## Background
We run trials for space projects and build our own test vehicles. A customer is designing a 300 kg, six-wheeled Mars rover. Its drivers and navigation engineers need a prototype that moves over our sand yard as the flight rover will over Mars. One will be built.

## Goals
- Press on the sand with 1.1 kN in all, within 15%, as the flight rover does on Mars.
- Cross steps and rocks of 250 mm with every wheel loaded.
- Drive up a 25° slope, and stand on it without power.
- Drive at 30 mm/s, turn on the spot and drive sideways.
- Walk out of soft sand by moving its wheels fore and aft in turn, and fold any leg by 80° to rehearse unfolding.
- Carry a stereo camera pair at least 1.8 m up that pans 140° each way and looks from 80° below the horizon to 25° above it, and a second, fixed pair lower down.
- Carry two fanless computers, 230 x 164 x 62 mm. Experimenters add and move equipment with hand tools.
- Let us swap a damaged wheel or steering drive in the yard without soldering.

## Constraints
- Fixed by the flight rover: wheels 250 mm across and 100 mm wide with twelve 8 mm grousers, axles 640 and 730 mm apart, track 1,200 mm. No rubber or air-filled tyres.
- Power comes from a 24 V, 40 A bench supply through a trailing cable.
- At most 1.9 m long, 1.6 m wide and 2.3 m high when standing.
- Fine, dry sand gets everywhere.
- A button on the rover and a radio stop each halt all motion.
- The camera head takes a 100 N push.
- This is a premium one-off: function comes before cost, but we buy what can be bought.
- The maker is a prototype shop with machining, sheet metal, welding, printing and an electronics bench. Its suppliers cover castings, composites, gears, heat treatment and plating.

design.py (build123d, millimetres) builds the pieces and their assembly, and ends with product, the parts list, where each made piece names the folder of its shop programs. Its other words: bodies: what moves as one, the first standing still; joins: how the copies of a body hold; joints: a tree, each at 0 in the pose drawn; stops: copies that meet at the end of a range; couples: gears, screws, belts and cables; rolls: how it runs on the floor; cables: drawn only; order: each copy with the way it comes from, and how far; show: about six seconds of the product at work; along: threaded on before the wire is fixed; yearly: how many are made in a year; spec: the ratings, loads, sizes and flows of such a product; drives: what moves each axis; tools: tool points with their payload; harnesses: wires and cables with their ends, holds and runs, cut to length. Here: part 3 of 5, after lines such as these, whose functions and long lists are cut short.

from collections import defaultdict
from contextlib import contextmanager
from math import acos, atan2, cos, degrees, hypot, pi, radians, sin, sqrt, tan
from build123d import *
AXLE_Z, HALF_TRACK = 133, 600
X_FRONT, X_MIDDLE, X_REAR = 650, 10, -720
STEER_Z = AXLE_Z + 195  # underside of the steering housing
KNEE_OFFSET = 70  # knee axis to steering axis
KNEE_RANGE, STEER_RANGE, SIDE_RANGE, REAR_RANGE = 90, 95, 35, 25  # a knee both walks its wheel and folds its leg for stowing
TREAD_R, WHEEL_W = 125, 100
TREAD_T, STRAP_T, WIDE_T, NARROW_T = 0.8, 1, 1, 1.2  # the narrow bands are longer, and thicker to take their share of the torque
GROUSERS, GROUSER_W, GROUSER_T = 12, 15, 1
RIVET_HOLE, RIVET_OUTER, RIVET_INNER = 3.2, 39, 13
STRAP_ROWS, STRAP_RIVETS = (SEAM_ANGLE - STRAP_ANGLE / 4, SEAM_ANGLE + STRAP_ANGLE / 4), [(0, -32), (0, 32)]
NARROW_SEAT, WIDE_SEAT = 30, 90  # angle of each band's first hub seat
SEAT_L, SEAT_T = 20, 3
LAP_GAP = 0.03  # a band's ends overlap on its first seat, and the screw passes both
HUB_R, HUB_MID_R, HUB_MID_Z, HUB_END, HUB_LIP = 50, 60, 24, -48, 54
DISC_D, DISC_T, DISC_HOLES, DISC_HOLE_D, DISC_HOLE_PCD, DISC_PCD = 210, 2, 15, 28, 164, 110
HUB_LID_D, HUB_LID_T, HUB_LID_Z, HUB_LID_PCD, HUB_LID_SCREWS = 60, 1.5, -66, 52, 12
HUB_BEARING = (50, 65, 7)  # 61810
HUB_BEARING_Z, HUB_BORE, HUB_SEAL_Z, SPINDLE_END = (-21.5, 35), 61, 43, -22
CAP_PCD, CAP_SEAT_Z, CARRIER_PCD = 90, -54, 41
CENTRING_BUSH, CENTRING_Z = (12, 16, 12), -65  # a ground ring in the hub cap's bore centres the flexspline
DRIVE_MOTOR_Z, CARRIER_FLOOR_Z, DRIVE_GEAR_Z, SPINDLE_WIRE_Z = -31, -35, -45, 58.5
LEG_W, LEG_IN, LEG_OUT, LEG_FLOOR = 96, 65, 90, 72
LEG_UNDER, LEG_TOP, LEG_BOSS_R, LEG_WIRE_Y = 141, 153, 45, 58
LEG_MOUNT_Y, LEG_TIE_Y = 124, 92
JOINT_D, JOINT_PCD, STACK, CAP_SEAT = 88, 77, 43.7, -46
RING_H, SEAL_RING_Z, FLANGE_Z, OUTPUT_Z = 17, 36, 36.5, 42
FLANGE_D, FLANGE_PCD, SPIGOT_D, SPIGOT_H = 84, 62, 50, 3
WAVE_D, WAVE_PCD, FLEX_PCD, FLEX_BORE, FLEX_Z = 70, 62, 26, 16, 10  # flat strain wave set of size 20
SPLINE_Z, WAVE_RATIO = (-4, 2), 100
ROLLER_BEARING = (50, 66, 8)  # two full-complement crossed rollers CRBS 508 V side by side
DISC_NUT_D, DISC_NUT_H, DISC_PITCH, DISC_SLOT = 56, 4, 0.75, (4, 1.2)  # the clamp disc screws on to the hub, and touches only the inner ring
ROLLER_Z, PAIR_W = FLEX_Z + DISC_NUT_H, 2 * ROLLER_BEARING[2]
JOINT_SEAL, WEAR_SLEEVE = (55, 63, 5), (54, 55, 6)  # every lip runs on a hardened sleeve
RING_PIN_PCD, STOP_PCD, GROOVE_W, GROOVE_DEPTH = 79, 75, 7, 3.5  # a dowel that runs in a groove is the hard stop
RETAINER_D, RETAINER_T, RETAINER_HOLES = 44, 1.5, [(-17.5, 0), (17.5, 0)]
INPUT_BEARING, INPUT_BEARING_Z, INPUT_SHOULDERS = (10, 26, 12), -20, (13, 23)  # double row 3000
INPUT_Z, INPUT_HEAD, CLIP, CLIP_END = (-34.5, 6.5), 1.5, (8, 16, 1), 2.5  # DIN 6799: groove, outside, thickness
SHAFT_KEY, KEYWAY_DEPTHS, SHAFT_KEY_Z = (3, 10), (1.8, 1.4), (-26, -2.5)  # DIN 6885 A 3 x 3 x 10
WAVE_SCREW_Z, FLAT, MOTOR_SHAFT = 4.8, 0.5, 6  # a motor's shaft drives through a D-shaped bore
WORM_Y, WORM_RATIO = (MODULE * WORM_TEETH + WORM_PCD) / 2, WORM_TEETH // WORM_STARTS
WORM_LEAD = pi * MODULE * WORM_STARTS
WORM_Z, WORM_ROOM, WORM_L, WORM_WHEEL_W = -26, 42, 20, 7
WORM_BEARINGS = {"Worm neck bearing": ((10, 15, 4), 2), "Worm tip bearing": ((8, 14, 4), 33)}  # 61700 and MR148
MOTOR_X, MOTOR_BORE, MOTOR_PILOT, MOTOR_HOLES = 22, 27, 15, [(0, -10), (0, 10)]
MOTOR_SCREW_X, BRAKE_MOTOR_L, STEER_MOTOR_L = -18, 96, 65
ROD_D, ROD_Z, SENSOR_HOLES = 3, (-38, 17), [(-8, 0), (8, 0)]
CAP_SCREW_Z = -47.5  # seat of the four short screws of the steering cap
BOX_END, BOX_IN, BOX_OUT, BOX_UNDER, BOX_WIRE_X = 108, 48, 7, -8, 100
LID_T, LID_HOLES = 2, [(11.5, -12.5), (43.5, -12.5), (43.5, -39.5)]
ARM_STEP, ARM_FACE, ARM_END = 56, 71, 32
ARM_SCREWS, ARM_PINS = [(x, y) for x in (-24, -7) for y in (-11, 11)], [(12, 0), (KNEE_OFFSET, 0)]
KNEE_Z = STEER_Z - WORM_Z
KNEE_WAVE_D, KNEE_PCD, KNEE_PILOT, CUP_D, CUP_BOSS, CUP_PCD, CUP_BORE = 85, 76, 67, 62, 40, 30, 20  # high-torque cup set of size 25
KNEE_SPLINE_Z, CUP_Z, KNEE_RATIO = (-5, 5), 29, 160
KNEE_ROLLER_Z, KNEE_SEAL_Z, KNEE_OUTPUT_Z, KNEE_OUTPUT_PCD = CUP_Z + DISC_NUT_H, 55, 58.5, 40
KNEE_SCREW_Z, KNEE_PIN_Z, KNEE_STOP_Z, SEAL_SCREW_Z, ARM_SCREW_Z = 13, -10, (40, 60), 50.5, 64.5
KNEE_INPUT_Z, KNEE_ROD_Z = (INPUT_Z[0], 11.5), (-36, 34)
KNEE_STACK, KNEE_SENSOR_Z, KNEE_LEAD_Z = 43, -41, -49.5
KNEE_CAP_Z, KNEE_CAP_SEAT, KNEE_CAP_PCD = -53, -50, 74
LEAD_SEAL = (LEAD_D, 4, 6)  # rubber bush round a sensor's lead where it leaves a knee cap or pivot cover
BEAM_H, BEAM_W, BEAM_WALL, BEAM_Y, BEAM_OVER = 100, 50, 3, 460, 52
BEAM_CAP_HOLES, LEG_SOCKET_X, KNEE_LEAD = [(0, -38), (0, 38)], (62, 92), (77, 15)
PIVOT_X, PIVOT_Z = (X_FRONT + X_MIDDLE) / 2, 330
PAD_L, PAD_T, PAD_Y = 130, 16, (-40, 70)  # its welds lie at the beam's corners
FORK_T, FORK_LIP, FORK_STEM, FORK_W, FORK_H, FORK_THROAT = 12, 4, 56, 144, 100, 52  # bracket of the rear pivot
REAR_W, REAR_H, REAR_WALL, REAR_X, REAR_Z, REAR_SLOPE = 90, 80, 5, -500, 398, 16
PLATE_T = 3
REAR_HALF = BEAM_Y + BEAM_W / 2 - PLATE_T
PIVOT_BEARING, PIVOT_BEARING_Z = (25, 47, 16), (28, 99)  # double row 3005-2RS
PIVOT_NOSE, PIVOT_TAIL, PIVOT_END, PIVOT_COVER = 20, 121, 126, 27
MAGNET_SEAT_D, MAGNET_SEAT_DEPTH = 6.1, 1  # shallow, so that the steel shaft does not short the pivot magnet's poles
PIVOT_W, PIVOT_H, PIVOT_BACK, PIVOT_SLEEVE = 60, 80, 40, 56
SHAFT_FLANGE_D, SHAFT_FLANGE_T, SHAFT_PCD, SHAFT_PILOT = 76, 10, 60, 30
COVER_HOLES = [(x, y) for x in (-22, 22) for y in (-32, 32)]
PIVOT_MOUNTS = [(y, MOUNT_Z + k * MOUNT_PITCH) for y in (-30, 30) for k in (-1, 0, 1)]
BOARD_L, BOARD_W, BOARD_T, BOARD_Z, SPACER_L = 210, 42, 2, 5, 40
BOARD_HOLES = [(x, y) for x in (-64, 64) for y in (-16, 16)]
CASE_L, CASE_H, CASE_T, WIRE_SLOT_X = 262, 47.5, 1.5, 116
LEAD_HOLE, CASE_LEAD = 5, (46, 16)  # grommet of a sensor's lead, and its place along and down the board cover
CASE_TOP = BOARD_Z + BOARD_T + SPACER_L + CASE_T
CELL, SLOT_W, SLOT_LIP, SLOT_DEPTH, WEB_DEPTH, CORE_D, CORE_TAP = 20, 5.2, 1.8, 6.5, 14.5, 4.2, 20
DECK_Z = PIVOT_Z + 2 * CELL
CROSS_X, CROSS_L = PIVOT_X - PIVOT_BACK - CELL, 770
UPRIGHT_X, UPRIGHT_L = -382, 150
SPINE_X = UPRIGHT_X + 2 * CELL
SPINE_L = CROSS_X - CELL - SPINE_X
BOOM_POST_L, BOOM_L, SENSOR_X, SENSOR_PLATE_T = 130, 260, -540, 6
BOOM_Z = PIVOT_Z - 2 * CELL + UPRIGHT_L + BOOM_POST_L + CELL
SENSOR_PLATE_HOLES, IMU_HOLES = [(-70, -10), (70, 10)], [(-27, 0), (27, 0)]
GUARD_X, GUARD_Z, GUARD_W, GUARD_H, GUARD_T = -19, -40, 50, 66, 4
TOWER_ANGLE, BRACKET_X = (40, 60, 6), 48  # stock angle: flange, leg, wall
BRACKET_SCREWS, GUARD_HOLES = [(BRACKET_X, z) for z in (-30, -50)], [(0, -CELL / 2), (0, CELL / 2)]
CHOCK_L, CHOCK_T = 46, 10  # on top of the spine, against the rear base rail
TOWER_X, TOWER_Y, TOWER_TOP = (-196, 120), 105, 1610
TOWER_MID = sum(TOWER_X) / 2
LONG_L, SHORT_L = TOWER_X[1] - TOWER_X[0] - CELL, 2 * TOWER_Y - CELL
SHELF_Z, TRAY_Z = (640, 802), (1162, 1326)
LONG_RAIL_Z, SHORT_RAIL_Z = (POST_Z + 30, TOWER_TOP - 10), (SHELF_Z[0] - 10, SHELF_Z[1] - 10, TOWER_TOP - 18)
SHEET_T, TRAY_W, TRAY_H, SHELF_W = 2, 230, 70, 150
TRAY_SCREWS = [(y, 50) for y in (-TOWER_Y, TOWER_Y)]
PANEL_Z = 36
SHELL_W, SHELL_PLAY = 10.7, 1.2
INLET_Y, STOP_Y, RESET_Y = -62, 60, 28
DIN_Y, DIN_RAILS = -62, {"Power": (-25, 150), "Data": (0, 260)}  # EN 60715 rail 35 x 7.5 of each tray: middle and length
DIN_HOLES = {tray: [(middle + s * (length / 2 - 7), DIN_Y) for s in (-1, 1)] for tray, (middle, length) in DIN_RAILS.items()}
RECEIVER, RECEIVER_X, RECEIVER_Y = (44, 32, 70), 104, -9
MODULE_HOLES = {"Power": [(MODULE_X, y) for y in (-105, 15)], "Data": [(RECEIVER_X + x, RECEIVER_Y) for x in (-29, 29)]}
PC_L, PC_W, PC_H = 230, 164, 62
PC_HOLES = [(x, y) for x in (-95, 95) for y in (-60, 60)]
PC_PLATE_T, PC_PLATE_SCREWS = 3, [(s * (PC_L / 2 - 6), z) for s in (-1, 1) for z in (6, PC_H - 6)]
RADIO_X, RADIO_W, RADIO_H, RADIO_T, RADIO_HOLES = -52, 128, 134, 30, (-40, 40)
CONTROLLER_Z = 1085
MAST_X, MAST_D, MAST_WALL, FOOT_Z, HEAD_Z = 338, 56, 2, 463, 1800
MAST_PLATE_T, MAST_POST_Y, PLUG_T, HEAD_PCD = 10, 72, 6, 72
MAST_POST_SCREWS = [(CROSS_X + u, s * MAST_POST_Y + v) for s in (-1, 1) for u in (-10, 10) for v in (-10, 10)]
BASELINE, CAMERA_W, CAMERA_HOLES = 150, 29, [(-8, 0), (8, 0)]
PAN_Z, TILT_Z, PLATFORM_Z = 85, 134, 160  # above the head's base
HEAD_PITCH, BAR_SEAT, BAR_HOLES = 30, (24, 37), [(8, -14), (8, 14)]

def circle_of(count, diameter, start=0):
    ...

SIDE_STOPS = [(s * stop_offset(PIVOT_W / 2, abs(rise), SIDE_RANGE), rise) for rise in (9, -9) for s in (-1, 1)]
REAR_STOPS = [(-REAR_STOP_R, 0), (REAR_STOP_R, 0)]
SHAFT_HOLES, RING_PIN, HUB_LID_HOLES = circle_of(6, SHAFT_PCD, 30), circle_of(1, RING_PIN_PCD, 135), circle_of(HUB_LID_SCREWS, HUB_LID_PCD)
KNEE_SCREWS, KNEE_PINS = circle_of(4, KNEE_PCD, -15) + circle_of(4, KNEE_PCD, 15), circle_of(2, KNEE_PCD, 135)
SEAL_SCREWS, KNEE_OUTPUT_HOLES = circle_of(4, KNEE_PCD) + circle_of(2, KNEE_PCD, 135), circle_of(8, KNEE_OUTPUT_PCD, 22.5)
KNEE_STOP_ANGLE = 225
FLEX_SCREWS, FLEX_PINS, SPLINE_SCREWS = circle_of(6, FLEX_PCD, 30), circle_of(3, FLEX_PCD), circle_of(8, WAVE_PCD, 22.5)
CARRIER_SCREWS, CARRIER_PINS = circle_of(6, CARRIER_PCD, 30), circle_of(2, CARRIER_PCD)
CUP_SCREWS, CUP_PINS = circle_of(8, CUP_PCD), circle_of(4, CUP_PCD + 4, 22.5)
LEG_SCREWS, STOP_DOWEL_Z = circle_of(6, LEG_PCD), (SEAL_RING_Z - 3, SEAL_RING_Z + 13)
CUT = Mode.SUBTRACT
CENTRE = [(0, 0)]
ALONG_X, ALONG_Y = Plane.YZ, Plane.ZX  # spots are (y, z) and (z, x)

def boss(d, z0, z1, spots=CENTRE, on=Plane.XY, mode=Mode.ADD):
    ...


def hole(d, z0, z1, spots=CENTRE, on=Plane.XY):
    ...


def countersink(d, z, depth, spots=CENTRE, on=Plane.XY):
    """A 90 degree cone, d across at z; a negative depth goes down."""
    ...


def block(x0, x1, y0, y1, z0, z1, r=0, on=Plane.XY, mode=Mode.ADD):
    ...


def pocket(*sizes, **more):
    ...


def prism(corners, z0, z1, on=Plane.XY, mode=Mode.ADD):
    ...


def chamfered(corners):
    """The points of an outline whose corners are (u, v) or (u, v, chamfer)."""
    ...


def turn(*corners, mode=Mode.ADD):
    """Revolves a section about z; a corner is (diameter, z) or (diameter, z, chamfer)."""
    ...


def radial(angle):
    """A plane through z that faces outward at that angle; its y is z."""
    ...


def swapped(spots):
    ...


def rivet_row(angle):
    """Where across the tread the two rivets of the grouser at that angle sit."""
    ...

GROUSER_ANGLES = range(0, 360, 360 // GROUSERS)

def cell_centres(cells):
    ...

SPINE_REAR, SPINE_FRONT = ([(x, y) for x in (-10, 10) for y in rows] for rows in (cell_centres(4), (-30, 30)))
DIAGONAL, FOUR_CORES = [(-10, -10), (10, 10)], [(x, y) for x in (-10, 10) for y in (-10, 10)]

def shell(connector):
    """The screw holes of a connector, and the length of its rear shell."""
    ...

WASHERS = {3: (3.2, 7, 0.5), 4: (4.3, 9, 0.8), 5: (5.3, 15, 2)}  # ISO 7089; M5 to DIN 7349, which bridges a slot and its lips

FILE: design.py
def make_dc_converter(height=80, fins=8):
    """A cased unit with two screw ears."""
    with BuildPart() as module:
        block(-36, 36, -97, 7, 0, height, r=3)
        block(-12, 12, -112, 22, 0, 2, r=3)
        for k in range(fins):
            pocket(-31 + 8.2 * k, -26.5 + 8.2 * k, -97, 7, height - 12, height)
        hole(4.5, 0, 2, [(0, y) for _, y in MODULE_HOLES["Power"]])
    return module.part


def make_stop_receiver():
    (length, width, height), ears = RECEIVER, [(x - RECEIVER_X, y) for x, y in MODULE_HOLES["Data"]]
    with BuildPart() as receiver:
        block(-length / 2, length / 2, RECEIVER_Y - width / 2, RECEIVER_Y + width / 2, 0, height, r=3)
        block(ears[0][0] - 6, ears[1][0] + 6, RECEIVER_Y - 8, RECEIVER_Y + 8, 0, 2, r=3)
        hole(4.5, 0, 2, ears)
    return receiver.part


def make_dsub_socket(connector):
    screws, length = shell(connector)
    flange = screws[1][0] + 2.9
    with BuildPart() as socket:
        block(-flange, flange, -6.3, 6.3, 0, 1, r=1)
        block(-length / 2, length / 2, -SHELL_W / 2, SHELL_W / 2, -4, 0, r=3)
        block(1.5 - length / 2, length / 2 - 1.5, -4, 4, -7, 6, r=2)
        hole(3.2, 0, 1, screws)
    return socket.part


def make_dsub_plug(connector):
    screws, _ = shell(connector)
    x = screws[1][0]
    side = [(x + 3.5, 6), (x + 3.5, 11), (x - 3.5, 11), (x - 3.5, 16), (x + 1.5, 22), (8, 46)]
    with BuildPart() as plug:
        prism(side + [(-u, v) for u, v in side[::-1]], -7.5, 7.5, Plane.XZ)
        boss(round(x / 3 + 6), 46, 54)
        hole(3.2, 6, 11, screws)
        hole(6.4, 11, 46, screws)
    return plug.part


def make_power_inlet():
    with BuildPart() as inlet:
        turn((0, -18), (27, -18), (27, 0), (38, 0), (38, 4), (30, 4), (30, 16), (0, 16))
    return inlet.part


def make_power_plug():
    with BuildPart() as plug:
        turn((30, 5), (40, 5, 1), (40, 44, 3), (0, 44), (0, 16), (30, 16))
        hole(4, 5, 44, circle_of(12, 42))
    return plug.part


def make_plug_boot():
    with BuildPart() as boot:
        turn((0, 44), (28, 44), (28, 70), (14, 105), (0, 105))
    return boot.part


def make_dust_cap():
    with BuildPart() as cap:
        turn((30, 0), (50, 0, 1), (50, 22, 6), (0, 22), (0, 14), (30, 14))
        hole(5, 0, 22, circle_of(10, 53))
    return cap.part


def make_stop_button():
    with BuildPart() as button:
        turn((0, -30), (22, -30), (22, 0), (28, 0), (28, 8), (18, 8), (18, 16), (34, 16), (34, 26, 4), (0, 26))
    return button.part

def make_reset_button():
    with BuildPart() as button:
        turn((0, -22), (16, -22), (16, 0), (19, 0), (19, 3, 0.5), (13, 3), (13, 5, 0.5), (0, 5))
    return button.part


# Mouth of a standard socket, its depth, and the tongue or pin in it
MOUTHS = {"RJ45": (14, 13.5, 2, None), "USB-A": (13, 6, 9, (11, 1.8)), "USB-B": (9, 8.5, 9, (5.5, 3)), "D-sub 9": (19, 10, 6, (16, 7.5)),
          "barrel": (6.3, 6.3, 9, (2, 2))}


def sockets(kind, spots, face):
    w, h, deep, tongue = MOUTHS[kind]
    for u, v in spots:
        pocket(u - w / 2, u + w / 2, v - h / 2, v + h / 2, -deep, 0, on=face)
        if tongue:
            block(u - tongue[0] / 2, u + tongue[0] / 2, v - tongue[1] / 2, v + tongue[1] / 2, -deep, -0.5, on=face)


# Sockets on a computer's face: x and z
PC_LAN, PC_USB, PC_SERIAL, PC_POWER = [(70, 42), (95, 42)], [(x, 16) for x in (23, 47, 71, 95)], [(-52, 42), (-10, 42), (32, 42), (-52, 16), (-10, 16)], (-95, 20)


def make_computer():
    face = -PC_W / 2
    with BuildPart() as computer:
        block(-PC_L / 2, PC_L / 2, 0, PC_H, face, -face, r=4, on=Plane.XZ)
        with Locations((0, 0, PC_H)), GridLocations(10, 1, 21, 1):
            Box(4, PC_W - 12, 8, mode=CUT)  # cooling fins
        for kind, spots in (("RJ45", PC_LAN), ("USB-A", PC_USB), ("D-sub 9", PC_SERIAL), ("barrel", [PC_POWER])):
            sockets(kind, spots, Plane.XZ.offset(-face))
        with BuildSketch(*[Plane.XZ.offset(s * (PC_W / 2 - PC_PLATE_T)) for s in (-1, 1)]):  # seams of the front and back plates
            with Locations((0, PC_H / 2)):
                Rectangle(PC_L, PC_H)
                RectangleRounded(PC_L - 1, PC_H - 1, 3.5, mode=CUT)
        extrude(amount=0.25, both=True, mode=CUT)
        for s in (-1, 1):  # their screw heads
            boss(5.5, s * PC_W / 2, s * (PC_W / 2 + 1.5), PC_PLATE_SCREWS, Plane.XZ)
        hole(4, 0, 9, PC_HOLES)
    return computer.part


RADIO_LAN, RADIO_POWER = (-30, -55), -100  # heights of the sockets in its front edge


def make_radio():
    with BuildPart() as radio:
        block(-RADIO_W / 2, RADIO_W / 2, 16 - RADIO_H, 16, 0, RADIO_T, r=8, on=Plane.XZ)
        chamfer(radio.edges().group_by(Axis.Y)[0], 2)
        edge = Plane((RADIO_W / 2, -RADIO_T / 2, 0), x_dir=(0, 0, 1), z_dir=(1, 0, 0))
        sockets("RJ45", [(z, 0) for z in RADIO_LAN], edge)
        sockets("barrel", [(RADIO_POWER, 0)], edge)
        hole(5, -13, 0, [(0, x) for x in RADIO_HOLES], ALONG_Y)
    return radio.part


CONTROLLER_HOLES, CONTROLLER_PORTS = [(0, -25), (0, 25)], {"D-sub 9": 40, "USB-B": 95}


def make_head_controller():
    """Its ear lies on a post's face at z = 0."""
    with BuildPart() as controller:
        block(12, 126, -41.5, 41.5, -30, 2, r=3)
        block(-10, 14, -35, 35, 0, 2)
        hole(5.5, 0, 2, CONTROLLER_HOLES)
        for kind, x in CONTROLLER_PORTS.items():
            sockets(kind, [(x, -14)], Plane.XZ.offset(41.5))
    return controller.part


def make_attitude_sensor():
    with BuildPart() as sensor:
        block(-22, 22, -22, 22, 0, 18, r=4)
        block(-32, 32, -8, 8, 0, 3, r=3)
        turn((0, 18), (20, 18), (20, 38, 2), (0, 38))
        hole(3.4, 0, 3, IMU_HOLES)
    return sensor.part


def make_camera():
    """It stands on z = 0 and looks along +x."""
    half = CAMERA_W / 2
    with BuildPart() as camera:
        block(-half, half, 0, CAMERA_W, -half, half, r=2, on=ALONG_X)
        for d, x0, x1 in ((26, half, 24), (28, 24, 32), (25, 32, 36), (33, 36, 48), (31, 48, 51), (34, 51, 62)):  # C-mount lens
            boss(d, x0, x1, [(0, half)], ALONG_X)
        countersink(30, 62, -4, [(0, half)], ALONG_X)
        pocket(-half, 7 - half, -6, 6, half - 4, half + 4)
        hole(3, 0, 6, CAMERA_HOLES)
    return camera.part


HEAD_SOCKETS = [(-14, 28), (14, 28)]


def make_head_base():
    with BuildPart() as base:
        block(-54, 54, -48, 48, 0, 5, r=8)
        prism(chamfered([(-43, -43, 12), (43, -43, 12), (43, 43, 12), (-43, 43, 12)]), 5, PAN_Z - 5)
        block(-45, 45, -45, 45, PAN_Z - 5, PAN_Z, r=16)
        for side in (-1, 1):
            pocket(-26, 26, side * 42, side * 44, 22, 56)  # side panels
            boss(5, side * 43, side * 44.5, [(z, x) for z in (13, 66) for x in (-20, 20)], ALONG_Y)
        boss(16, -48, -43, HEAD_SOCKETS, ALONG_X)
        hole(20.1, PAN_Z - 20, PAN_Z)
        hole(4, 0, 9, circle_of(4, HEAD_PCD, 45))
    return base.part


def make_head_turret():
    with BuildPart() as turret:
        turn((0, PAN_Z - 20), (20, PAN_Z - 20), (20, PAN_Z + 1), (78, PAN_Z + 1), (78, PAN_Z + 16, 3), (0, PAN_Z + 16))
        block(-19, 19, -22, 22, PAN_Z + 16, TILT_Z)
        boss(38, -22, 22, [(TILT_Z, 0)], ALONG_Y)
        hole(10.1, -22, 22, [(TILT_Z, 0)], ALONG_Y)
    return turret.part


def make_head_cradle():
    with BuildPart() as cradle:
        block(-25, 25, -30, 30, PLATFORM_Z - 6, PLATFORM_Z)
        for side in (-1, 1):
            block(-22, 22, side * 22.5, side * 30, TILT_Z, PLATFORM_Z - 6)
            boss(44, side * 22.5, side * 30, [(TILT_Z, 0)], ALONG_Y)
            boss(22, side * 30, side * 34, [(TILT_Z, 0)], ALONG_Y)
        boss(10, -30, 30, [(TILT_Z, 0)], ALONG_Y)
        hole(4, PLATFORM_Z - 6, PLATFORM_Z, BAR_HOLES)
    return cradle.part


# ---------------------------------------------------------------- where each copy goes, and in what order

places, bodies = defaultdict(list), defaultdict(list, chassis=[])
joins, joints, couples, drives, stops, wheels, order = [], [], [], [], [], [], []
benches = [order]
# Of the strain wave sets; each bridge's current limit keeps its motor to the peak. The knee's set bears 229 N m again and again
WAVE_TORQUE, KNEE_TORQUE = {"rated": 28, "peak": 57}, {"rated": 87, "peak": 200}
FLIP, TO_X, TO_Y = Rot(180, 0, 0), Rot(0, 90, 0), Rot(-90, 0, 0)  # they turn z to -z, +x and +y
UP, DOWN, AHEAD, BACK, LEFT, RIGHT = (0, 0, 1), (0, 0, -1), (1, 0, 0), (-1, 0, 0), (0, 1, 0), (0, -1, 0)


def frame(origin, x=AHEAD, z=UP):
    return Plane(origin, x_dir=x, z_dir=z).location


def spot(place, *point):
    return [round(v, 3) for v in (place * Pos(*point)).position]


def way(place, direction=UP):
    return [round(v, 5) for v in (place * Pos(*direction)).position - place.position]


def copy_of(piece, body, place):
    places[piece].append(place)
    bodies[body].append(f"{piece}-{len(places[piece])}")
    return bodies[body][-1]


def put(names, direction, travel, then=(), **screwed):
    """then: further moves on the way out, for what goes in round a corner."""
    way_in = {"path": [[travel * v for v in direction], *then]} if then else {"from": list(direction), "travel": travel, **screwed}
    benches[-1].append({"put": names, **(way_in if benches[-1] else {})})
    return names


def fit(piece, body, place, direction=UP, travel=120, **held):
    """Puts one copy in from a direction of its own frame; held names its joins, as press=, glue= or weld= another copy."""
    name, = put([copy_of(piece, body, place)], way(place, direction), travel)
    joins.extend([name, other, how] for how, other in held.items())
    return name


def fit_all(piece, body, place, spots=CENTRE, direction=UP, travel=60, then=()):
    return put([copy_of(piece, body, place * Pos(u, v)) for u, v in spots], way(place, direction), travel, then)


def fit_bearing(piece, place, direction, inner, outer):
    """inner and outer are each (body, the copy that the ring is pressed on); None for a ring that slides on and is shut in endwise."""
    rings = put([copy_of(f"{piece} inner ring", inner[0], place), copy_of(f"{piece} outer ring", outer[0], place)], way(place, direction), 130)
    joins.extend([ring, seat, "press"] for ring, (_, seat) in zip(rings, (inner, outer)) if seat)


def fit_dowels(size, body, place, spots, seat, direction=UP):
    joins.extend([dowel, seat, "press"] for dowel in fit_all(f"Dowel {size}", body, place, spots, direction))


def fit_pins(size, body, place, spots, seat, direction=UP):
    """Spring pins, pressed into their seat; the piece that is pinned to it is then pressed on to them."""
    pins = fit_all(f"Spring pin {size}", body, place, spots, direction)
    pinned(pins, seat)
    return pins


def pinned(pins, copy):
    joins.extend([pin, copy, "press"] for pin in pins)
    return copy


def fit_flexspline(piece, body, place, seat_z, spots, hub):
    pins = fit_pins("4x10", body, place * Pos(0, 0, seat_z - 4), spots, hub, DOWN)
    return pinned(pins, fit(piece, body, place, DOWN))


def fit_roller_pair(place, moves, hub, fixed):
    """place is the hub's end face; the clamp disc draws both inner rings against its shoulder."""
    for z in (ROLLER_BEARING[2], 0):
        fit_bearing("Roller bearing", place * Pos(0, 0, DISC_NUT_H + z), DOWN, (moves, hub), (fixed, None))
    fit("Clamp disc", moves, place, DOWN)


def fit_on_washers(piece, d, body, place, spots=CENTRE, **way_in):
    fit_all(f"Washer M{d}", body, place, spots, **way_in)
    fit_all(piece, body, place * Pos(0, 0, WASHERS[d][2]), spots, **way_in)


@contextmanager
def group(name, direction, travel=150, then=(), **screwed):
    """What is built aside on a bench, and then put in as one."""
    benches.append([])
    yield
    steps = benches.pop()
    benches[-1].append({"group": name, "steps": steps})
    put(["@" + name], direction, travel, then, **screwed)


def hinge(name, on, moves, place, **more):
    joints.append({"name": name, "type": "hinge", "on": on, "moves": moves, "at": spot(place), "axis": way(place), **more})


def fit_gearmotor(kind, fixed, rotor, place):
    return put([copy_of(f"{kind} gearmotor", fixed, place), copy_of(f"{kind} motor shaft", rotor, place)], way(place, DOWN), 120)


def fit_key(rotor, at, z, shaft):
    key, = fit_all("Shaft key", rotor, at * Pos(0, 0, z), direction=AHEAD, travel=4, then=[way(at, (0, 0, 60))])
    joins.append([key, shaft, "press"])


def fit_wave_generator(piece, rotor, at, shaft, shaft_end):
    fit_key(rotor, at, SHAFT_KEY_Z[1], shaft)
    generator = fit(piece, rotor, at)
    fit("Shaft clip", rotor, at * Pos(0, 0, shaft_end - CLIP_END), BACK, 70, snap=shaft)
    return generator


def fit_angle_sensor(body, place):
    sensor = fit("Angle sensor", body, place)
    fit_all("Cap screw M2x6", body, place * Pos(0, 0, 3), SENSOR_HOLES)
    return sensor


def strain_wave(joint, fixed, place, generator, flexspline, ratio=WAVE_RATIO):
    hinge(f"{joint} rotor", fixed, f"{joint} rotor", place)
    couples.append({"follows": f"{joint} rotor", "drive": joint, "ratio": -ratio, "between": [generator, flexspline], "unit": True})


def build_wheel(wheel, at):
    """Hub, spring bands, stop discs, tread and grousers."""
    def band(piece, radius, t, seat, z, direction):
        spring = fit(piece, wheel, at * Pos(0, 0, z) * Rot(0, 0, seat), direction)
        for angle in range(seat, 360, 120):
            foot = at * radial(angle).location * Pos(0, z, radius + t + (t + LAP_GAP) * (angle == seat))
            fit("Seating plate", wheel, foot, travel=60)
            fit("Button screw M4x10", wheel, foot * Pos(0, 0, SEAT_T), travel=60)
        return spring

    def set_rivets(piece, angle, t, spots, outer, inner):
        """Solid rivets, upset until they grip the outer sheet, t thick, and the innermost sheet under each."""
        rivets = fit_all(piece, wheel, at * radial(angle).location * Pos(0, 0, TREAD_R + t), spots, travel=20)
        joins.extend([rivet, sheet, "stake"] for rivet, under in zip(rivets, inner) for sheet in (outer, under))

    hub = fit("Wheel hub", wheel, at)
    wide = band("Wide band", HUB_MID_R, WIDE_T, WIDE_SEAT, 0, UP)
    for face in (at, at * FLIP):
        fit("Stop disc", wheel, face * Pos(0, 0, HUB_MID_Z))
        fit_all("Button screw M3x8", wheel, face * Pos(0, 0, HUB_MID_Z + DISC_T), circle_of(3, DISC_PCD))
    upper = band("Narrow band", HUB_R, NARROW_T, NARROW_SEAT, RIVET_OUTER, UP)
    lower = band("Narrow band", HUB_R, NARROW_T, NARROW_SEAT, -RIVET_OUTER, DOWN)
    tread = fit("Tread", wheel, at)
    strap = fit("Seam strap", wheel, at)
    for angle in STRAP_ROWS:
        set_rivets("Seam rivet", angle, STRAP_T, STRAP_RIVETS, strap, (tread, tread))
    lobes = {NARROW_SEAT: ("Band rivet", wide, wide), WIDE_SEAT: ("Narrow band rivet", lower, upper)}  # a lobe lies over the other bands' seat
    grousers = []
    for angle in GROUSER_ANGLES:
        grousers.append(fit("Grouser", wheel, at * Rot(0, 0, angle - 90) * Pos(0, TREAD_R), LEFT, 30))
        rivet, *inner = lobes.get(angle % 120, ("Grouser rivet", tread, tread))
        set_rivets(rivet, angle, GROUSER_T, rivet_row(angle), grousers[-1], inner)
    return hub, grousers


def build_hub_drive(tag, at):
    joint, leg, wheel = f"{tag} drive", f"{tag} leg", f"{tag} wheel"
    rotor, gear = f"{joint} rotor", at * Pos(0, 0, DRIVE_GEAR_Z) * FLIP
    hinge(joint, leg, wheel, at * FLIP)
    hub, grousers = build_wheel(wheel, at)
    for z, direction in zip(HUB_BEARING_Z, (DOWN, UP)):
        fit_bearing("Hub bearing", at * Pos(0, 0, z), direction, (leg, hub.replace("hub", "spindle")), (wheel, hub))
    fit("Hub seal", wheel, at * Pos(0, 0, HUB_SEAL_Z), press=hub)
    with group(f"{joint} spindle", way(at)):
        spindle = fit("Wheel spindle", leg, at)
        fit("Wear sleeve", leg, at * Pos(0, 0, HUB_BEARING_Z[1] + HUB_BEARING[2]), DOWN, press=spindle)
        pins = fit_pins("4x10", leg, at * Pos(0, 0, SPINDLE_END - 5), CARRIER_PINS, spindle, DOWN)
        bush = fit("Cable bush", leg, at * Pos(0, FLANGE_D / 2 - 10, SPINDLE_WIRE_Z) * TO_Y, travel=30, press=spindle)  # keeps sand out of the hub
    fit("Preload shim", leg, at * Pos(0, 0, SPINDLE_END), DOWN)
    with group(f"{joint} motor", way(at, DOWN)):
        pinned(pins, fit("Gear carrier", leg, at))
        motor = fit_gearmotor("Drive", leg, rotor, at * Pos(0, 0, DRIVE_MOTOR_Z) * FLIP)
        fit_all("Cap screw M3x8", leg, at * Pos(0, 0, CARRIER_FLOOR_Z) * FLIP, MOTOR_HOLES)
    fit_all("Cap screw M4x20", leg, at * Pos(0, 0, CARRIER_FLOOR_Z) * FLIP, CARRIER_SCREWS)
    generator, _ = put([copy_of(piece, rotor, gear) for piece in ("Drive wave generator", "Oldham hub")], way(gear), 120)
    fit("Set screw M3x4", rotor, gear * Pos(MOTOR_SHAFT / 2 - FLAT + 4, 0, WAVE_SCREW_Z) * TO_X, travel=50)
    fit("Circular spline", leg, gear)
    fit_all("Cap screw M3x12", leg, gear * Pos(0, 0, SPLINE_Z[1]), SPLINE_SCREWS)
    with group(f"{joint} cap", way(gear)):
        cap = fit("Hub cap", wheel, at)
        fit("Centring bush", wheel, at * Pos(0, 0, CENTRING_Z), press=cap)
        flexspline = fit_flexspline("Flexspline", wheel, gear, FLEX_Z, FLEX_PINS, cap)
        fit_all("Cap screw M4x14", wheel, gear * Pos(0, 0, FLEX_Z - 4) * FLIP, FLEX_SCREWS)
    fit_all("Cap screw M4x12", wheel, at * Pos(0, 0, CAP_SEAT_Z) * FLIP, circle_of(6, CAP_PCD))
    lid = at * Pos(0, 0, HUB_LID_Z) * FLIP
    fit("Hub lid", wheel, lid)
    fit_all("Button screw M3x8", wheel, lid * Pos(0, 0, HUB_LID_T), HUB_LID_HOLES)
    strain_wave(joint, leg, gear, generator, flexspline)
    drives.append({"joint": joint, "by": motor, **WAVE_TORQUE, "speed": 15, "brake": True})
    wheels.append([joint, *grousers])
    return motor[0], bush


def worm_frame(at, hand):
    return at * Pos(MOTOR_X, hand * WORM_Y, WORM_Z) * frame((0, 0, 0), (0, hand, 0), BACK)


def build_worm_stage(joint, kind, shaft, fixed, at, hand):
    """The housing of a steering or knee drive. The worm wheel goes in first; the worm is then screwed into mesh, and the motor slides into it."""
    spindle, rotor, motor_at = f"{joint} worm", f"{joint} rotor", worm_frame(at, hand)
    housing = fit(f"{'Left' if hand > 0 else 'Right'} {kind.lower()} housing", fixed, at)
    neck_at, tip_at = (motor_at * Pos(0, 0, z) for _, z in WORM_BEARINGS.values())
    fit_bearing("Worm tip bearing", tip_at, DOWN, (spindle, None), (fixed, housing))
    fit_bearing("Input bearing", at * Pos(0, 0, INPUT_BEARING_Z), UP, (rotor, None), (fixed, housing))
    floor = at * Pos(0, 0, INPUT_BEARING_Z + INPUT_BEARING[2])
    fit("Bearing retainer", fixed, floor)
    fit_all("Button screw M3x8", fixed, floor * Pos(0, 0, RETAINER_T), RETAINER_HOLES)
    with group(f"{joint} input", way(at, DOWN)):
        shaft = fit(shaft, rotor, at)
        fit_key(rotor, at, SHAFT_KEY_Z[0], shaft)
        wheel = fit("Worm wheel", rotor, at)
    with group(f"{joint} worm shaft", way(at, AHEAD), 10 * WORM_LEAD, lead=WORM_LEAD, at=spot(motor_at)):
        worm = fit("Worm", spindle, motor_at)
        fit_bearing("Worm neck bearing", neck_at, DOWN, (spindle, worm), (fixed, None))
    motor = fit_gearmotor(kind, fixed, spindle, motor_at)
    fit_all("Cap screw M3x45", fixed, motor_at * Pos(0, 0, MOTOR_X - MOTOR_SCREW_X), MOTOR_HOLES, travel=100)
    hinge(spindle, fixed, spindle, motor_at)
    couples.append({"follows": spindle, "drive": rotor, "ratio": -WORM_RATIO * hand, "between": [worm, wheel]})
    return {"housing": housing, "shaft": shaft, "motor": motor}


def fit_sensor_rod(piece, body, place, low, hub):
    rod = fit(piece, body, place, DOWN, glue=hub)
    fit("Sensor magnet", body, place * Pos(0, 0, low), DOWN, 60, glue=rod)


def close_steering(joint, fixed, moves, at, stage):
    """Gear head, absolute sensor and cap; four long screws draw the stack together, and a spring pin takes its torque."""
    rotor = f"{joint} rotor"
    hinge(joint, fixed, moves, at * Pos(0, 0, ROLLER_Z + PAIR_W / 2), range=[-STEER_RANGE, STEER_RANGE])
    generator = fit_wave_generator("Joint wave generator", rotor, at, stage["shaft"], INPUT_Z[1])
    pins = fit_pins("5x12", fixed, at * Pos(0, 0, -6), RING_PIN, stage["housing"])
    with group(f"{joint} gear head", way(at)):
        hub = fit("Output hub", moves, at)
        fit("Wear sleeve", moves, at * Pos(0, 0, FLANGE_Z - WEAR_SLEEVE[2]), DOWN, press=hub)
        fit_dowels("5x16", moves, at * Pos(0, 0, STOP_DOWEL_Z[0]), circle_of(1, STOP_PCD, 90), hub)  # hard stop; its other end clocks the leg bracket
        with group(f"{joint} seal", way(at, DOWN)):
            ring = fit("Seal ring", fixed, at)
            fit("Joint seal", fixed, at * Pos(0, 0, SEAL_RING_Z - JOINT_SEAL[2]), press=ring)
        fit_roller_pair(at * Pos(0, 0, FLEX_Z), moves, hub, fixed)
        flexspline = fit_flexspline("Flexspline", moves, at, FLEX_Z, FLEX_PINS, hub)
        fit_all("Cap screw M4x14", moves, at * Pos(0, 0, FLEX_Z - 4) * FLIP, FLEX_SCREWS)
        pinned(pins, fit("Gear ring", fixed, at, DOWN))
        fit("Circular spline", fixed, at, DOWN)
        fit_all("Cap screw M3x12", fixed, at * Pos(0, 0, SPLINE_Z[0]) * FLIP, SPLINE_SCREWS)
        fit_sensor_rod("Sensor rod", moves, at, ROD_Z[0], hub)
    with group(f"{joint} cap", way(at, DOWN), 60):
        fit("Steering cap", fixed, at)
        stage["sensor"] = fit_angle_sensor(fixed, at * Pos(0, 0, 1 - STACK))
    fit_all("Cap screw M3x8", fixed, at * Pos(0, 0, CAP_SCREW_Z) * FLIP, circle_of(4, JOINT_PCD, 45))
    fit_all("Cap screw M4x70", fixed, at * Pos(0, 0, CAP_SEAT) * FLIP, circle_of(4, JOINT_PCD), travel=90)
    strain_wave(joint, fixed, at, generator, flexspline)
    drives.append({"joint": joint, "by": stage["motor"], **WAVE_TORQUE, "speed": 10})


def close_knee(joint, fixed, moves, at, output, cap_at, stage):
    """Cap and circular spline centre the housing in the beam's two walls; eight screws and two spring pins hold the spline."""
    rotor = f"{joint} rotor"
    hinge(joint, fixed, moves, at * Pos(0, 0, KNEE_ROLLER_Z + PAIR_W / 2), range=[-KNEE_RANGE, KNEE_RANGE])
    with group(f"{joint} cap", way(at, DOWN), 60):
        cap = fit("Knee cap", fixed, cap_at)
        stage["seal"] = fit("Lead seal", fixed, cap_at * Pos(JOINT_D / 2 - LEAD_SEAL[2], 0, KNEE_LEAD_Z) * TO_X, travel=30, press=cap)
        stage["sensor"] = fit_angle_sensor(fixed, cap_at * Pos(0, 0, KNEE_SENSOR_Z) * Rot(0, 0, 90))
    fit_all("Button screw M6x20", fixed, at * Pos(0, 0, KNEE_CAP_SEAT) * FLIP, circle_of(4, KNEE_CAP_PCD))
    generator = fit_wave_generator("Knee wave generator", rotor, at, stage["shaft"], KNEE_INPUT_Z[1])
    pins = fit_pins("5x12", fixed, at * Pos(0, 0, KNEE_PIN_Z), KNEE_PINS, stage["housing"])
    pinned(pins, fit("Knee circular spline", fixed, at))
    with group(f"{joint} gear head", way(at)):
        hub = fit("Knee output hub", moves, output)
        fit("Wear sleeve", moves, output * Pos(0, 0, KNEE_SEAL_Z + 0.5 - WEAR_SLEEVE[2]), press=hub)
        fit_roller_pair(output * Pos(0, 0, CUP_Z), moves, hub, fixed)
        ring = fit("Knee gear ring", fixed, at, DOWN)
        flexspline = fit_flexspline("Knee flexspline", moves, output, CUP_Z, CUP_PINS, hub)
        fit_all("Cap screw M6x16", moves, output * Pos(0, 0, CUP_Z - 4) * FLIP, CUP_SCREWS)
        fit_sensor_rod("Knee sensor rod", moves, output, KNEE_ROD_Z[0], hub)
    fit_all("Cap screw M4x25", fixed, at * Pos(0, 0, KNEE_SCREW_Z), KNEE_SCREWS)
    fit("Dust ring", fixed, at * Pos(0, 0, BEAM_W - BEAM_WALL - KNEE_STACK), press=ring)
    fit_dowels("6x20", fixed, output * Pos(0, 0, KNEE_STOP_Z[0]), circle_of(1, KNEE_PCD, KNEE_STOP_ANGLE), ring)  # hard stop
    with group(f"{joint} seal", way(at)):
        cover = fit("Knee seal ring", fixed, at)
        fit("Joint seal", fixed, at * Pos(0, 0, KNEE_SEAL_Z - JOINT_SEAL[2]), press=cover)
    fit_all("Button screw M4x10", fixed, at * Pos(0, 0, SEAL_SCREW_Z), SEAL_SCREWS)
    strain_wave(joint, fixed, at, generator, flexspline, KNEE_RATIO)
    drives.append({"joint": joint, "by": stage["motor"], **KNEE_TORQUE, "speed": 2.5, "brake": True})


class Leg:
    """One of six: side is +1 on the left; toward is the way along x from its wheel to its bogie's pivot, which way the drive loom leans."""

    def __init__(self, tag, bogie, x, side, toward, lean=0, slope=0):
        self.tag, self.bogie, self.side, self.hand = tag, bogie, side, side * toward
        outboard, along = (0, side, 0), (toward * cos(radians(slope)), 0, sin(radians(slope)))
        knee = (x + toward * KNEE_OFFSET, side * (BEAM_Y - BEAM_W / 2 + BEAM_WALL + KNEE_STACK), KNEE_Z)
        self.knee_at, self.arm_at = frame(knee, along, outboard), frame(knee, (toward, 0, 0), outboard)
        self.beam_at = frame((knee[0], side * BEAM_Y, KNEE_Z), along, (-sin(radians(slope)), 0, cos(radians(slope))))
        self.cap_at = self.knee_at * Rot(0, 0, -45 * self.hand)
        self.lead_at = self.beam_at * Pos(KNEE_LEAD[0], -self.hand * KNEE_LEAD[1], BEAM_H / 2)
        self.sockets_at = {kind: self.beam_at * Pos(u, 0, BEAM_H / 2) for kind, u in zip(("Steering", "Drive"), LEG_SOCKET_X)}
        self.steer_at = frame((x, side * HALF_TRACK, STEER_Z), (toward, 0, 0), DOWN)
        self.wheel_at = frame((x, side * HALF_TRACK, AXLE_Z), (-side, 0, 0), outboard)
        self.mount_at = self.wheel_at * Pos(0, LEG_MOUNT_Y - 14, LEG_FLOOR) * Rot(0, 0, self.hand * lean) * Pos(0, 14)

    def build_knee(self, beam):
        joint, self.sockets = f"{self.tag} knee", {}
        for kind, at in reversed(self.sockets_at.items()):  # through the beam's open end
            self.sockets[kind], = fit_all(f"{kind} socket", self.bogie, at, direction=DOWN, travel=30, then=[way(self.beam_at, (-180, 0, 0))])
            fit("Socket nut", self.bogie, at, travel=30)
        self.lead_grommet = fit("Lead grommet", self.bogie, self.lead_at, travel=30, press=beam)
        with group(f"{joint} block", way(self.knee_at, BACK), 200):
            self.knee = build_worm_stage(joint, "Knee", "Knee input shaft", self.bogie, self.knee_at, self.hand)
        close_knee(joint, self.bogie, f"{self.tag} arm", self.knee_at, self.arm_at, self.cap_at, self.knee)
        mouth = self.beam_at * frame((-BEAM_OVER, 0, 0), RIGHT, BACK)
        fit("Beam cap", self.bogie, mouth, travel=30)
        fit_all("Countersunk screw M3x8", self.bogie, mouth * Pos(0, 0, PLATE_T), BEAM_CAP_HOLES)

    def build_lower_leg(self):
        joint, arm, leg = f"{self.tag} steering", f"{self.tag} arm", f"{self.tag} leg"
        lever = fit("Knee arm", arm, self.arm_at)
        fit_all("Cap screw M6x16", arm, self.arm_at * Pos(0, 0, ARM_SCREW_Z), KNEE_OUTPUT_HOLES)
        pins = fit_pins("6x12", arm, self.arm_at * Pos(-KNEE_OFFSET, 0, ARM_FACE - 7), ARM_PINS, lever)
        with group(f"{self.tag} lower leg", way(self.arm_at), 200):
            self.steer = build_worm_stage(joint, "Steering", "Input shaft", arm, self.steer_at, self.hand)
            pinned(pins, self.steer["housing"])
            close_steering(joint, arm, leg, self.steer_at, self.steer)
            self.grommet = fit("Grommet", arm, self.steer_at * Pos(BOX_WIRE_X, self.hand * WORM_Y, -STACK) * FLIP, press=self.steer["housing"])
            lid = self.steer_at * frame((BOX_END + LID_T * (self.hand < 0), 0, 0), (0, self.hand, 0), (self.hand, 0, 0))
            fit("Motor lid", arm, lid, (0, 0, self.hand))
            fit_all("Button screw M3x8", arm, self.steer_at * ALONG_X.offset(BOX_END + LID_T).location, [(self.hand * y, z) for y, z in LID_HOLES])
            self.bracket = fit("Leg bracket", leg, self.wheel_at, RIGHT)
            fit_all("Countersunk screw M5x20", leg, self.wheel_at * Pos(0, LEG_UNDER) * TO_Y * FLIP, LEG_SCREWS)
            fit("Leg grommet", leg, self.wheel_at * Pos(0, LEG_WIRE_Y, LEG_FLOOR), travel=40, press=self.bracket)
            self.mount = fit("Tie mount", leg, self.mount_at, travel=40, glue=self.bracket)
            with group(f"{self.tag} wheel unit", way(self.wheel_at, DOWN)):
                self.drive_motor, self.bush = build_hub_drive(self.tag, self.wheel_at)
            fit_all("Cap screw M5x30", leg, self.wheel_at * Pos(0, 0, LEG_OUT - 6), circle_of(6, FLANGE_PCD))
        fit_all("Cap screw M5x25", arm, self.arm_at * Pos(-KNEE_OFFSET, 0, ARM_STEP) * FLIP, ARM_SCREWS)
        self.plugs = {kind: fit(f"{kind} plug", self.bogie, at, travel=30) for kind, at in self.sockets_at.items()}


def build_pivot(at, piece, on_shaft, on_housing):
    """Two sealed bearings, their spacer and a lip seal in a housing, which then slides on to its shaft."""
    housing = fit(piece, on_housing, at, travel=150)
    fit_bearing("Pivot bearing", at * Pos(0, 0, PIVOT_BEARING_Z[0]), DOWN, (on_shaft, None), (on_housing, housing))
    fit("Pivot seal", on_housing, at * Pos(0, 0, PIVOT_NOSE + 0.5), DOWN, press=housing)
    fit("Pivot spacer", on_shaft, at)
    fit_bearing("Pivot bearing", at * Pos(0, 0, PIVOT_BEARING_Z[1]), UP, (on_shaft, None), (on_housing, housing))
    return housing


def close_pivot(at, shaft, on_shaft, on_housing, screw):
    fit("Locknut", on_shaft, at * Pos(0, 0, PIVOT_BEARING_Z[1] + PIVOT_BEARING[2]))
    fit("Pivot magnet", on_shaft, at * Pos(0, 0, PIVOT_END - MAGNET_SEAT_DEPTH), glue=shaft)
    with group(f"{shaft} cover", way(at), 60):
        cover = fit("Pivot cover", on_housing, at)
        seal = fit("Lead seal", on_housing, at * Pos(PIVOT_W / 2 - LEAD_SEAL[2], 0, PIVOT_END + 3.5) * TO_X, travel=30, press=cover)
        sensor = fit_angle_sensor(on_housing, at * Pos(0, 0, PIVOT_END + 6) * Rot(0, 0, 90) * FLIP)
    fit_all(screw, on_housing, at * Pos(0, 0, PIVOT_TAIL + 20), COVER_HOLES)
    return sensor, seal


class Bogie:
    def __init__(self, name, pivot_at, top, limit, legs):
        self.name, self.pivot_at, self.top, self.limit, self.legs = name, pivot_at, top, limit, legs
        hinge(name, "chassis", name, pivot_at * Pos(0, 0, 75), range=[-limit, limit], holds_by="load")  # the ground moves it

    def fit_board(self):
        fit_all("Standoff M3x5", self.name, self.top, BOARD_HOLES)
        self.board = fit("Drive board", self.name, self.top * Pos(0, 0, BOARD_Z), travel=60)
        fit_all("Standoff M3x40", self.name, self.top * Pos(0, 0, BOARD_Z + BOARD_T), BOARD_HOLES)
        lid = self.top * Pos(0, 0, CASE_TOP)
        channel = lid * frame((0, 0, 0), RIGHT, AHEAD)
        fit("Cover gasket", self.name, self.top, travel=60, glue=self.beam)
        with group(f"{self.name} cover", UP, 60):
            self.cover = fit("Board cover", self.name, channel)
            for angle in (0, 180):  # TIG welded and dressed flush
                fit("Cover end", self.name, channel * Rot(0, angle, 0) * Pos(0, 0, CASE_L / 2 - CASE_T), weld=self.cover)
            self.socket = fit("Bogie socket", self.name, lid)
            fit("Socket nut", self.name, lid * FLIP * Pos(0, 0, CASE_T))
            self.lead_at = lid * Pos(CASE_LEAD[0], BEAM_W / 2, -CASE_LEAD[1]) * TO_Y
            self.grommet = fit("Lead grommet", self.name, self.lead_at, travel=30, press=self.cover)
        fit_all("Button screw M3x8", self.name, lid, BOARD_HOLES)
        self.plug_at = lid * Rot(0, 0, 0 if self.name == "rear bogie" else 90)
        self.plug = fit("Bogie plug", self.name, self.plug_at, travel=30)

def build_side_bogie(name, side):
    body, inboard = f"{name} bogie", (0, -side, 0)
    beam_at = frame((PIVOT_X, side * BEAM_Y, KNEE_Z), (-side, 0, 0))
    pad_at = frame((PIVOT_X, side * (BEAM_Y - BEAM_W / 2), PIVOT_Z), (side, 0, 0), inboard)
    at = side_pivot(side)
    legs = [Leg(f"front {name}", body, X_FRONT, side, -1), Leg(f"middle {name}", body, X_MIDDLE, side, 1, lean=40)]
    bogie = Bogie(body, at, beam_at * Pos(0, 0, BEAM_H / 2), SIDE_RANGE, legs)
    with group(body, AHEAD, 400):
        bogie.beam = fit("Side beam", body, beam_at)
        pad = fit("Pivot pad", body, pad_at, weld=bogie.beam)  # TIG fillet
        for leg in legs:
            leg.build_knee(bogie.beam)
        shaft = fit("Pivot shaft", body, at)
        fit("Pivot collar", body, at)
        fit_all("Cap screw M6x25", body, at * Pos(0, 0, SHAFT_FLANGE_T), SHAFT_HOLES)
        pins = fit_all("Stop pin", body, pad_at * Pos(0, 0, PAD_T), SIDE_STOPS)
        with group(f"{body} pivot", inboard):
            housing = build_pivot(at, "Side pivot housing", body, "chassis")
        bogie.sensor, bogie.seal = close_pivot(at, shaft, body, "chassis", "Cap screw M5x30")
    fit_all("Cap screw M5x16", "chassis", at * ALONG_X.offset(10 - PIVOT_BACK).location, PIVOT_MOUNTS, travel=100)
    bogie.mounts_at = [frame((PIVOT_X, side * 335, DECK_Z)), bogie.top * Pos(22, BEAM_W / 2 + PAD_T, -14) * TO_Y * Rot(0, 0, 90)]
    bogie.mounts = [fit("Tie mount", on, place, travel=15, glue=under) for on, place, under in zip(("chassis", body), bogie.mounts_at, (housing, pad))]
    stops.extend({"joint": body, "at": limit, "between": [pin, housing]} for pin, limit in zip(pins, (-SIDE_RANGE, SIDE_RANGE)))
    return bogie


def side_pivot(side):
    return frame((PIVOT_X, side * (BEAM_Y - BEAM_W / 2 - PAD_T), PIVOT_Z), AHEAD, (0, -side, 0))


REAR_PIVOT = frame((UPRIGHT_X - 2 * CELL - FORK_T, 0, REAR_Z), UP, BACK)


def build_rear_bogie():
    body, at, beam_at = "rear bogie", REAR_PIVOT, frame((REAR_X, 0, REAR_Z), LEFT)
    legs = [Leg(f"rear {name}", body, X_REAR, side, 1, -35, REAR_SLOPE) for name, side in (("right", -1), ("left", 1))]
    bogie = Bogie(body, at, beam_at * Pos(0, 0, REAR_H / 2), REAR_RANGE, legs)
    shaft = fit("Pivot shaft", "chassis", at)
    fit("Pivot collar", "chassis", at)
    fit_all("Cap screw M6x20", "chassis", at * Pos(0, 0, SHAFT_FLANGE_T), SHAFT_HOLES)
    with group(body, BACK, 200):
        bogie.beam, arms = fit("Rear beam", body, beam_at), []
        for leg in legs:  # TIG welded and dressed flush
            arms.append(fit(f"{'Left' if leg.side > 0 else 'Right'} rear arm", body, leg.beam_at, BACK, weld=bogie.beam))
            fit("Beam end plate", body, frame((REAR_X, leg.side * (REAR_HALF + PLATE_T / 2) + PLATE_T / 2, REAR_Z), AHEAD, RIGHT), (0, 0, -leg.side),
                weld=bogie.beam)
        pad_at = frame((REAR_X + REAR_W / 2, 0, REAR_Z), LEFT, AHEAD)
        for stop in REAR_STOPS:
            fit("Rear stop pad", body, pad_at * Pos(*stop), weld=bogie.beam)
        for leg, arm in zip(legs, arms):
            leg.build_knee(arm)
        pins = fit_all("Stop pin", body, pad_at * Pos(0, 0, PAD_T), REAR_STOPS)
        with group(f"{body} pivot", BACK):
            build_pivot(at, "Rear pivot housing", "chassis", body)
    bogie.sensor, bogie.seal = close_pivot(at, shaft, "chassis", body, "Cap screw M5x40")
    stops.extend({"joint": body, "at": limit, "between": [pin, "Rear pivot bracket-1"]} for pin, limit in zip(pins, (REAR_RANGE, -REAR_RANGE)))
    return bogie


def slot_nuts(place, spots, along, travel, piece="Slot nut M5"):
    """Nuts under the screws at those spots of a face, slid in from the open end that lies in the direction along."""
    normal = Vector(way(place))
    put([copy_of(piece, "chassis", frame(spot(place, u, v), Vector(along).cross(normal), normal)) for u, v in spots], along, travel)


def fix(piece, place, direction=UP, travel=120, **held):
    return fit(piece, "chassis", place, direction, travel, **held)


def fix_all(piece, place, spots=CENTRE, travel=60, then=()):
    return fit_all(piece, "chassis", place, spots, UP, travel, then)


def spine_side(x, side, z):
    return frame((x, side * CELL, z), (-side, 0, 0), (0, side, 0))


CORNER_HOLES, BRACKET_HOLES = [(0, z) for z in cell_centres(4)], [(-10, 30), (10, 30)]


def corner_faces(side):
    """Where the brackets between spine and cross beam are screwed to each."""
    return spine_side(CROSS_X - CELL - 30, side, PIVOT_Z), frame((CROSS_X - CELL, side * (CELL + 30), PIVOT_Z), RIGHT, BACK)


def tower_face(x, z=0):
    """The outer face of the two posts at x; spots on it are (across, up)."""
    out = 1 if x > TOWER_MID else -1
    return frame((x + out * CELL / 2, 0, z), (0, out, 0), (out, 0, 0))


def build_chassis():
    fix("Spine", frame((SPINE_X, 0, PIVOT_Z), LEFT, AHEAD))
    feet = {side: [(-side * u, z) for u, z in BRACKET_SCREWS] for side in (-1, 1)}
    for side in (-1, 1):
        for x in TOWER_X:
            face = spine_side(x + GUARD_X, side, DECK_Z + GUARD_Z)
            slot_nuts(face, GUARD_HOLES, AHEAD, SPINE_L)
            slot_nuts(spine_side(x, side, DECK_Z), feet[side], AHEAD, SPINE_L)
            fix("Chafe plate", face)
            fix_all("Button screw M5x10 black", face * Pos(0, 0, GUARD_T), GUARD_HOLES)
        slot_nuts(corner_faces(side)[0], CORNER_HOLES, AHEAD, 100)
    chock = Pos(TOWER_X[0] - (CELL + CHOCK_L) / 2, 0, DECK_Z)
    slot_nuts(chock, GUARD_HOLES, BACK, 150)
    fix("Tower chock", chock)
    fix_all("Button screw M5x16 black", chock * Pos(0, 0, CHOCK_T), GUARD_HOLES)
    fix("Cross beam", frame((CROSS_X, CROSS_L / 2, PIVOT_Z), AHEAD, RIGHT), AHEAD)
    fix_all("Cap screw M5x50", frame((CROSS_X + CELL - SLOT_DEPTH, 0, PIVOT_Z), LEFT, AHEAD), SPINE_FRONT)
    for side in (-1, 1):
        slot_nuts(side_pivot(side) * ALONG_X.offset(-PIVOT_BACK).location, PIVOT_MOUNTS[1::3], (0, side, 0), 100, "Slot bar M5")
        slot_nuts(corner_faces(side)[1], CORNER_HOLES, (0, side, 0), CROSS_L / 2)
        for z in (PIVOT_Z - CELL, PIVOT_Z + CELL):
            fix("Corner bracket", frame((CROSS_X - CELL, side * CELL, z), BACK, (0, side, 0)), (0.7, 0, 0.7))
        for face in corner_faces(side):
            fix_all("Button screw M5x10", face * Pos(0, 0, 4), CORNER_HOLES)
        for x in TOWER_X:
            fix(f"{'Left' if side > 0 else 'Right'} tower bracket", frame((x, side * CELL, DECK_Z), (-side, 0, 0), DOWN), LEFT)
            fix_all("Button screw M5x12 black", spine_side(x, side, DECK_Z) * Pos(0, 0, TOWER_ANGLE[2]), feet[side])
        fix("Mast post", Pos(CROSS_X, side * MAST_POST_Y, DECK_Z))
    fix_all("Cap screw M5x90", Pos(0, 0, DECK_Z - 4 * CELL + SLOT_DEPTH) * FLIP, MAST_POST_SCREWS, 100)
    corner = Pos(SPINE_X, 0, DECK_Z)
    slot_nuts(corner, swapped(BRACKET_HOLES), BACK, 60)
    fix("Rear upright", frame((UPRIGHT_X, 0, DECK_Z - 4 * CELL), RIGHT), RIGHT)
    fix("Rear pivot bracket", REAR_PIVOT)
    fix_all("Cap screw M5x100", frame((UPRIGHT_X - 2 * CELL - FORK_T / 2, 0, PIVOT_Z), RIGHT, BACK), SPINE_REAR, 110)
    slot_nuts(corner * ALONG_X.location, BRACKET_HOLES, UP, 60)
    fix("Corner bracket", corner)
    fix_all("Button screw M5x10", corner * Pos(0, 0, 4), swapped(BRACKET_HOLES))
    fix_all("Button screw M5x10", corner * ALONG_X.offset(4).location, BRACKET_HOLES)


TETHER_SADDLE = frame((UPRIGHT_X - 2 * CELL, -CELL, BOOM_Z - CELL / 2), UP, RIGHT)


def build_boom():
    foot = Pos(UPRIGHT_X, 0, DECK_Z - 4 * CELL + UPRIGHT_L)
    top = Pos(SENSOR_X, 0, BOOM_Z + CELL)
    fix("Corner bracket", foot)
    fix_all("Button screw M5x12", foot * Pos(0, 0, 4), swapped(BRACKET_HOLES))
    with group("boom", UP):
        fix("Boom post", foot * Pos(-CELL, 0))
        slot_nuts(foot * ALONG_X.location, BRACKET_HOLES, DOWN, 60)
        fix("Boom", frame((UPRIGHT_X, 0, BOOM_Z), RIGHT, BACK), LEFT)
        fix_all("Cap screw M5x50", Pos(UPRIGHT_X - CELL, 0, BOOM_Z + CELL - SLOT_DEPTH), DIAGONAL)
        slot_nuts(top, SENSOR_PLATE_HOLES, BACK, 200)
        slot_nuts(TETHER_SADDLE, [(CELL, 0)], BACK, BOOM_L)
        fix("Tether saddle", TETHER_SADDLE)  # takes the tether's drag off its plug
        fix_all("Button screw M5x8", TETHER_SADDLE * Pos(CELL, 0, 2))
        fix("Sensor plate", top)
        fix_all("Button screw M5x12", top * Pos(0, 0, SENSOR_PLATE_T), SENSOR_PLATE_HOLES)
        fix("Attitude sensor", top * Pos(0, 0, SENSOR_PLATE_T))
        fix_all("Cap screw M3x8", top * Pos(0, 0, SENSOR_PLATE_T + 3), IMU_HOLES)
    fix_all("Button screw M5x10", foot * ALONG_X.offset(4).location, BRACKET_HOLES)


# Rail devices: width, depth, shoulder, height, poles, wire entry
DEVICES = {"Motor breaker": (17.5, 82, 50, 70, 1, 7), "Circuit breaker": (17.5, 82, 50, 70, 1, 7), "Contactor": (36, 82, 48, 66, 4, 7),
           "Power block": (33, 60, 42, 46, 4, 7), "Fuse block": (33, 72, 44, 60, 4, 7), "Ground block": (24, 80, 60, 66, 3, 7),
           "Terminal block": (21, 80, 60, 66, 4, 4), "Feed switch": (17.5, 82, 50, 66, 1, 7), "Safety relay": (35, 64, 46, 52, 4, 4)}
END_BRACKET = (10, 72, 68)
POWER_RAIL = [("Motor breaker", -80), ("Circuit breaker", -62), ("Contactor", -35), ("Power block", 0), ("Fuse block", 33.5)]
DATA_RAIL = [("End bracket", -110), ("Ground block", -92.5), ("End bracket", -75), ("Terminal block", -59), *(("Feed switch", -39 + 18 * k) for k in range(4)),
             ("Safety relay", 99)]
POWER_TRAY, DATA_TRAY = (Pos(TOWER_MID, 0, z) for z in TRAY_Z)
COMPUTERS = [Pos(TOWER_MID, 0, z + SHEET_T) for z in SHELF_Z]
RADIO = Pos(RADIO_X, -TOWER_Y - CELL / 2, LONG_RAIL_Z[1])
CONTROLLER = tower_face(TOWER_X[0], CONTROLLER_Z) * Pos(-TOWER_Y, 0)
STOP_BUTTON, RESET_BUTTON = (DATA_TRAY * frame((LONG_L / 2, y, PANEL_Z), UP, AHEAD) for y in (STOP_Y, RESET_Y))
DUST_CAP = frame((-290, -70, 1075), UP, (-0.5, -0.87, 0))
TIE_MOUNTS = {"right": (Pos(CROSS_X, -215, DECK_Z), "Cross beam-1"), "left": (Pos(CROSS_X, 215, DECK_Z), "Cross beam-1"),
              "bench": (frame((TOWER_X[0], -TOWER_Y - CELL / 2, 1228), (-0.2, 0, 1), RIGHT), "Tower post-1")}
MAST_SADDLE = frame((MAST_X - MAST_D / 2, 0, HEAD_Z - 100), RIGHT, BACK)
tie_mounts, panel_pairs = {}, {}


def panel(tray_at, y):
    return tray_at * frame((-LONG_L / 2, y, PANEL_Z), UP, BACK)


def build_tray(kind, at, rail_devices, module, module_x, panel_sockets, *bushes):
    with group(f"{kind.lower()} tray", RIGHT, 300):
        pan = fix(f"{kind} tray", at * Rot(90, 0, 0))
        under = [(x, -y) for x, y in DIN_HOLES[kind] + MODULE_HOLES[kind]]
        joins.extend([clinched, pan, "press"] for clinched in fix_all("Clinch nut M4", at * FLIP * Pos(0, 0, SHEET_T), under))
        rail = fix(f"{kind} rail", at * Pos(DIN_RAILS[kind][0], DIN_Y))
        fix_all("Button screw M4x6", at * Pos(0, 0, 1), DIN_HOLES[kind])
        for device, x in rail_devices:
            fix(device, at * Pos(x, DIN_Y), snap=rail)
        fix(module, at * Pos(module_x, 0))
        fix_all("Button screw M4x6", at * Pos(0, 0, 2), MODULE_HOLES[kind])
    for end in (-1, 1):
        fix_all("Button screw M5x8", at * frame((end * (LONG_L / 2 - SHEET_T), 0, 0), (0, -end, 0), (-end, 0, 0)), TRAY_SCREWS, 10, [[0, 0, 60], [0, -300, 0]])
    for bush, nut, bush_at in bushes:
        fix(bush, bush_at, travel=50)
        fix(nut, bush_at * FLIP * Pos(0, 0, SHEET_T), travel=30)
    for use, (connector, y) in panel_sockets.items():
        face, (screws, _) = panel(at, y), shell(connector)
        socket = fix(f"{connector} socket", face, travel=40)
        fix_all("Standoff M3x5", face * Pos(0, 0, 1), screws)
        fix_all("Thin nut M3", face * FLIP * Pos(0, 0, SHEET_T) * Rot(0, 0, 90), swapped(screws), 15, [[0, 0, 70], [0, -300, 0]])
        panel_pairs[use] = connector, face, socket, fix(f"{connector} plug", face, travel=40)
        fix_all("Cap screw M3x8", face * Pos(0, 0, 11), screws)
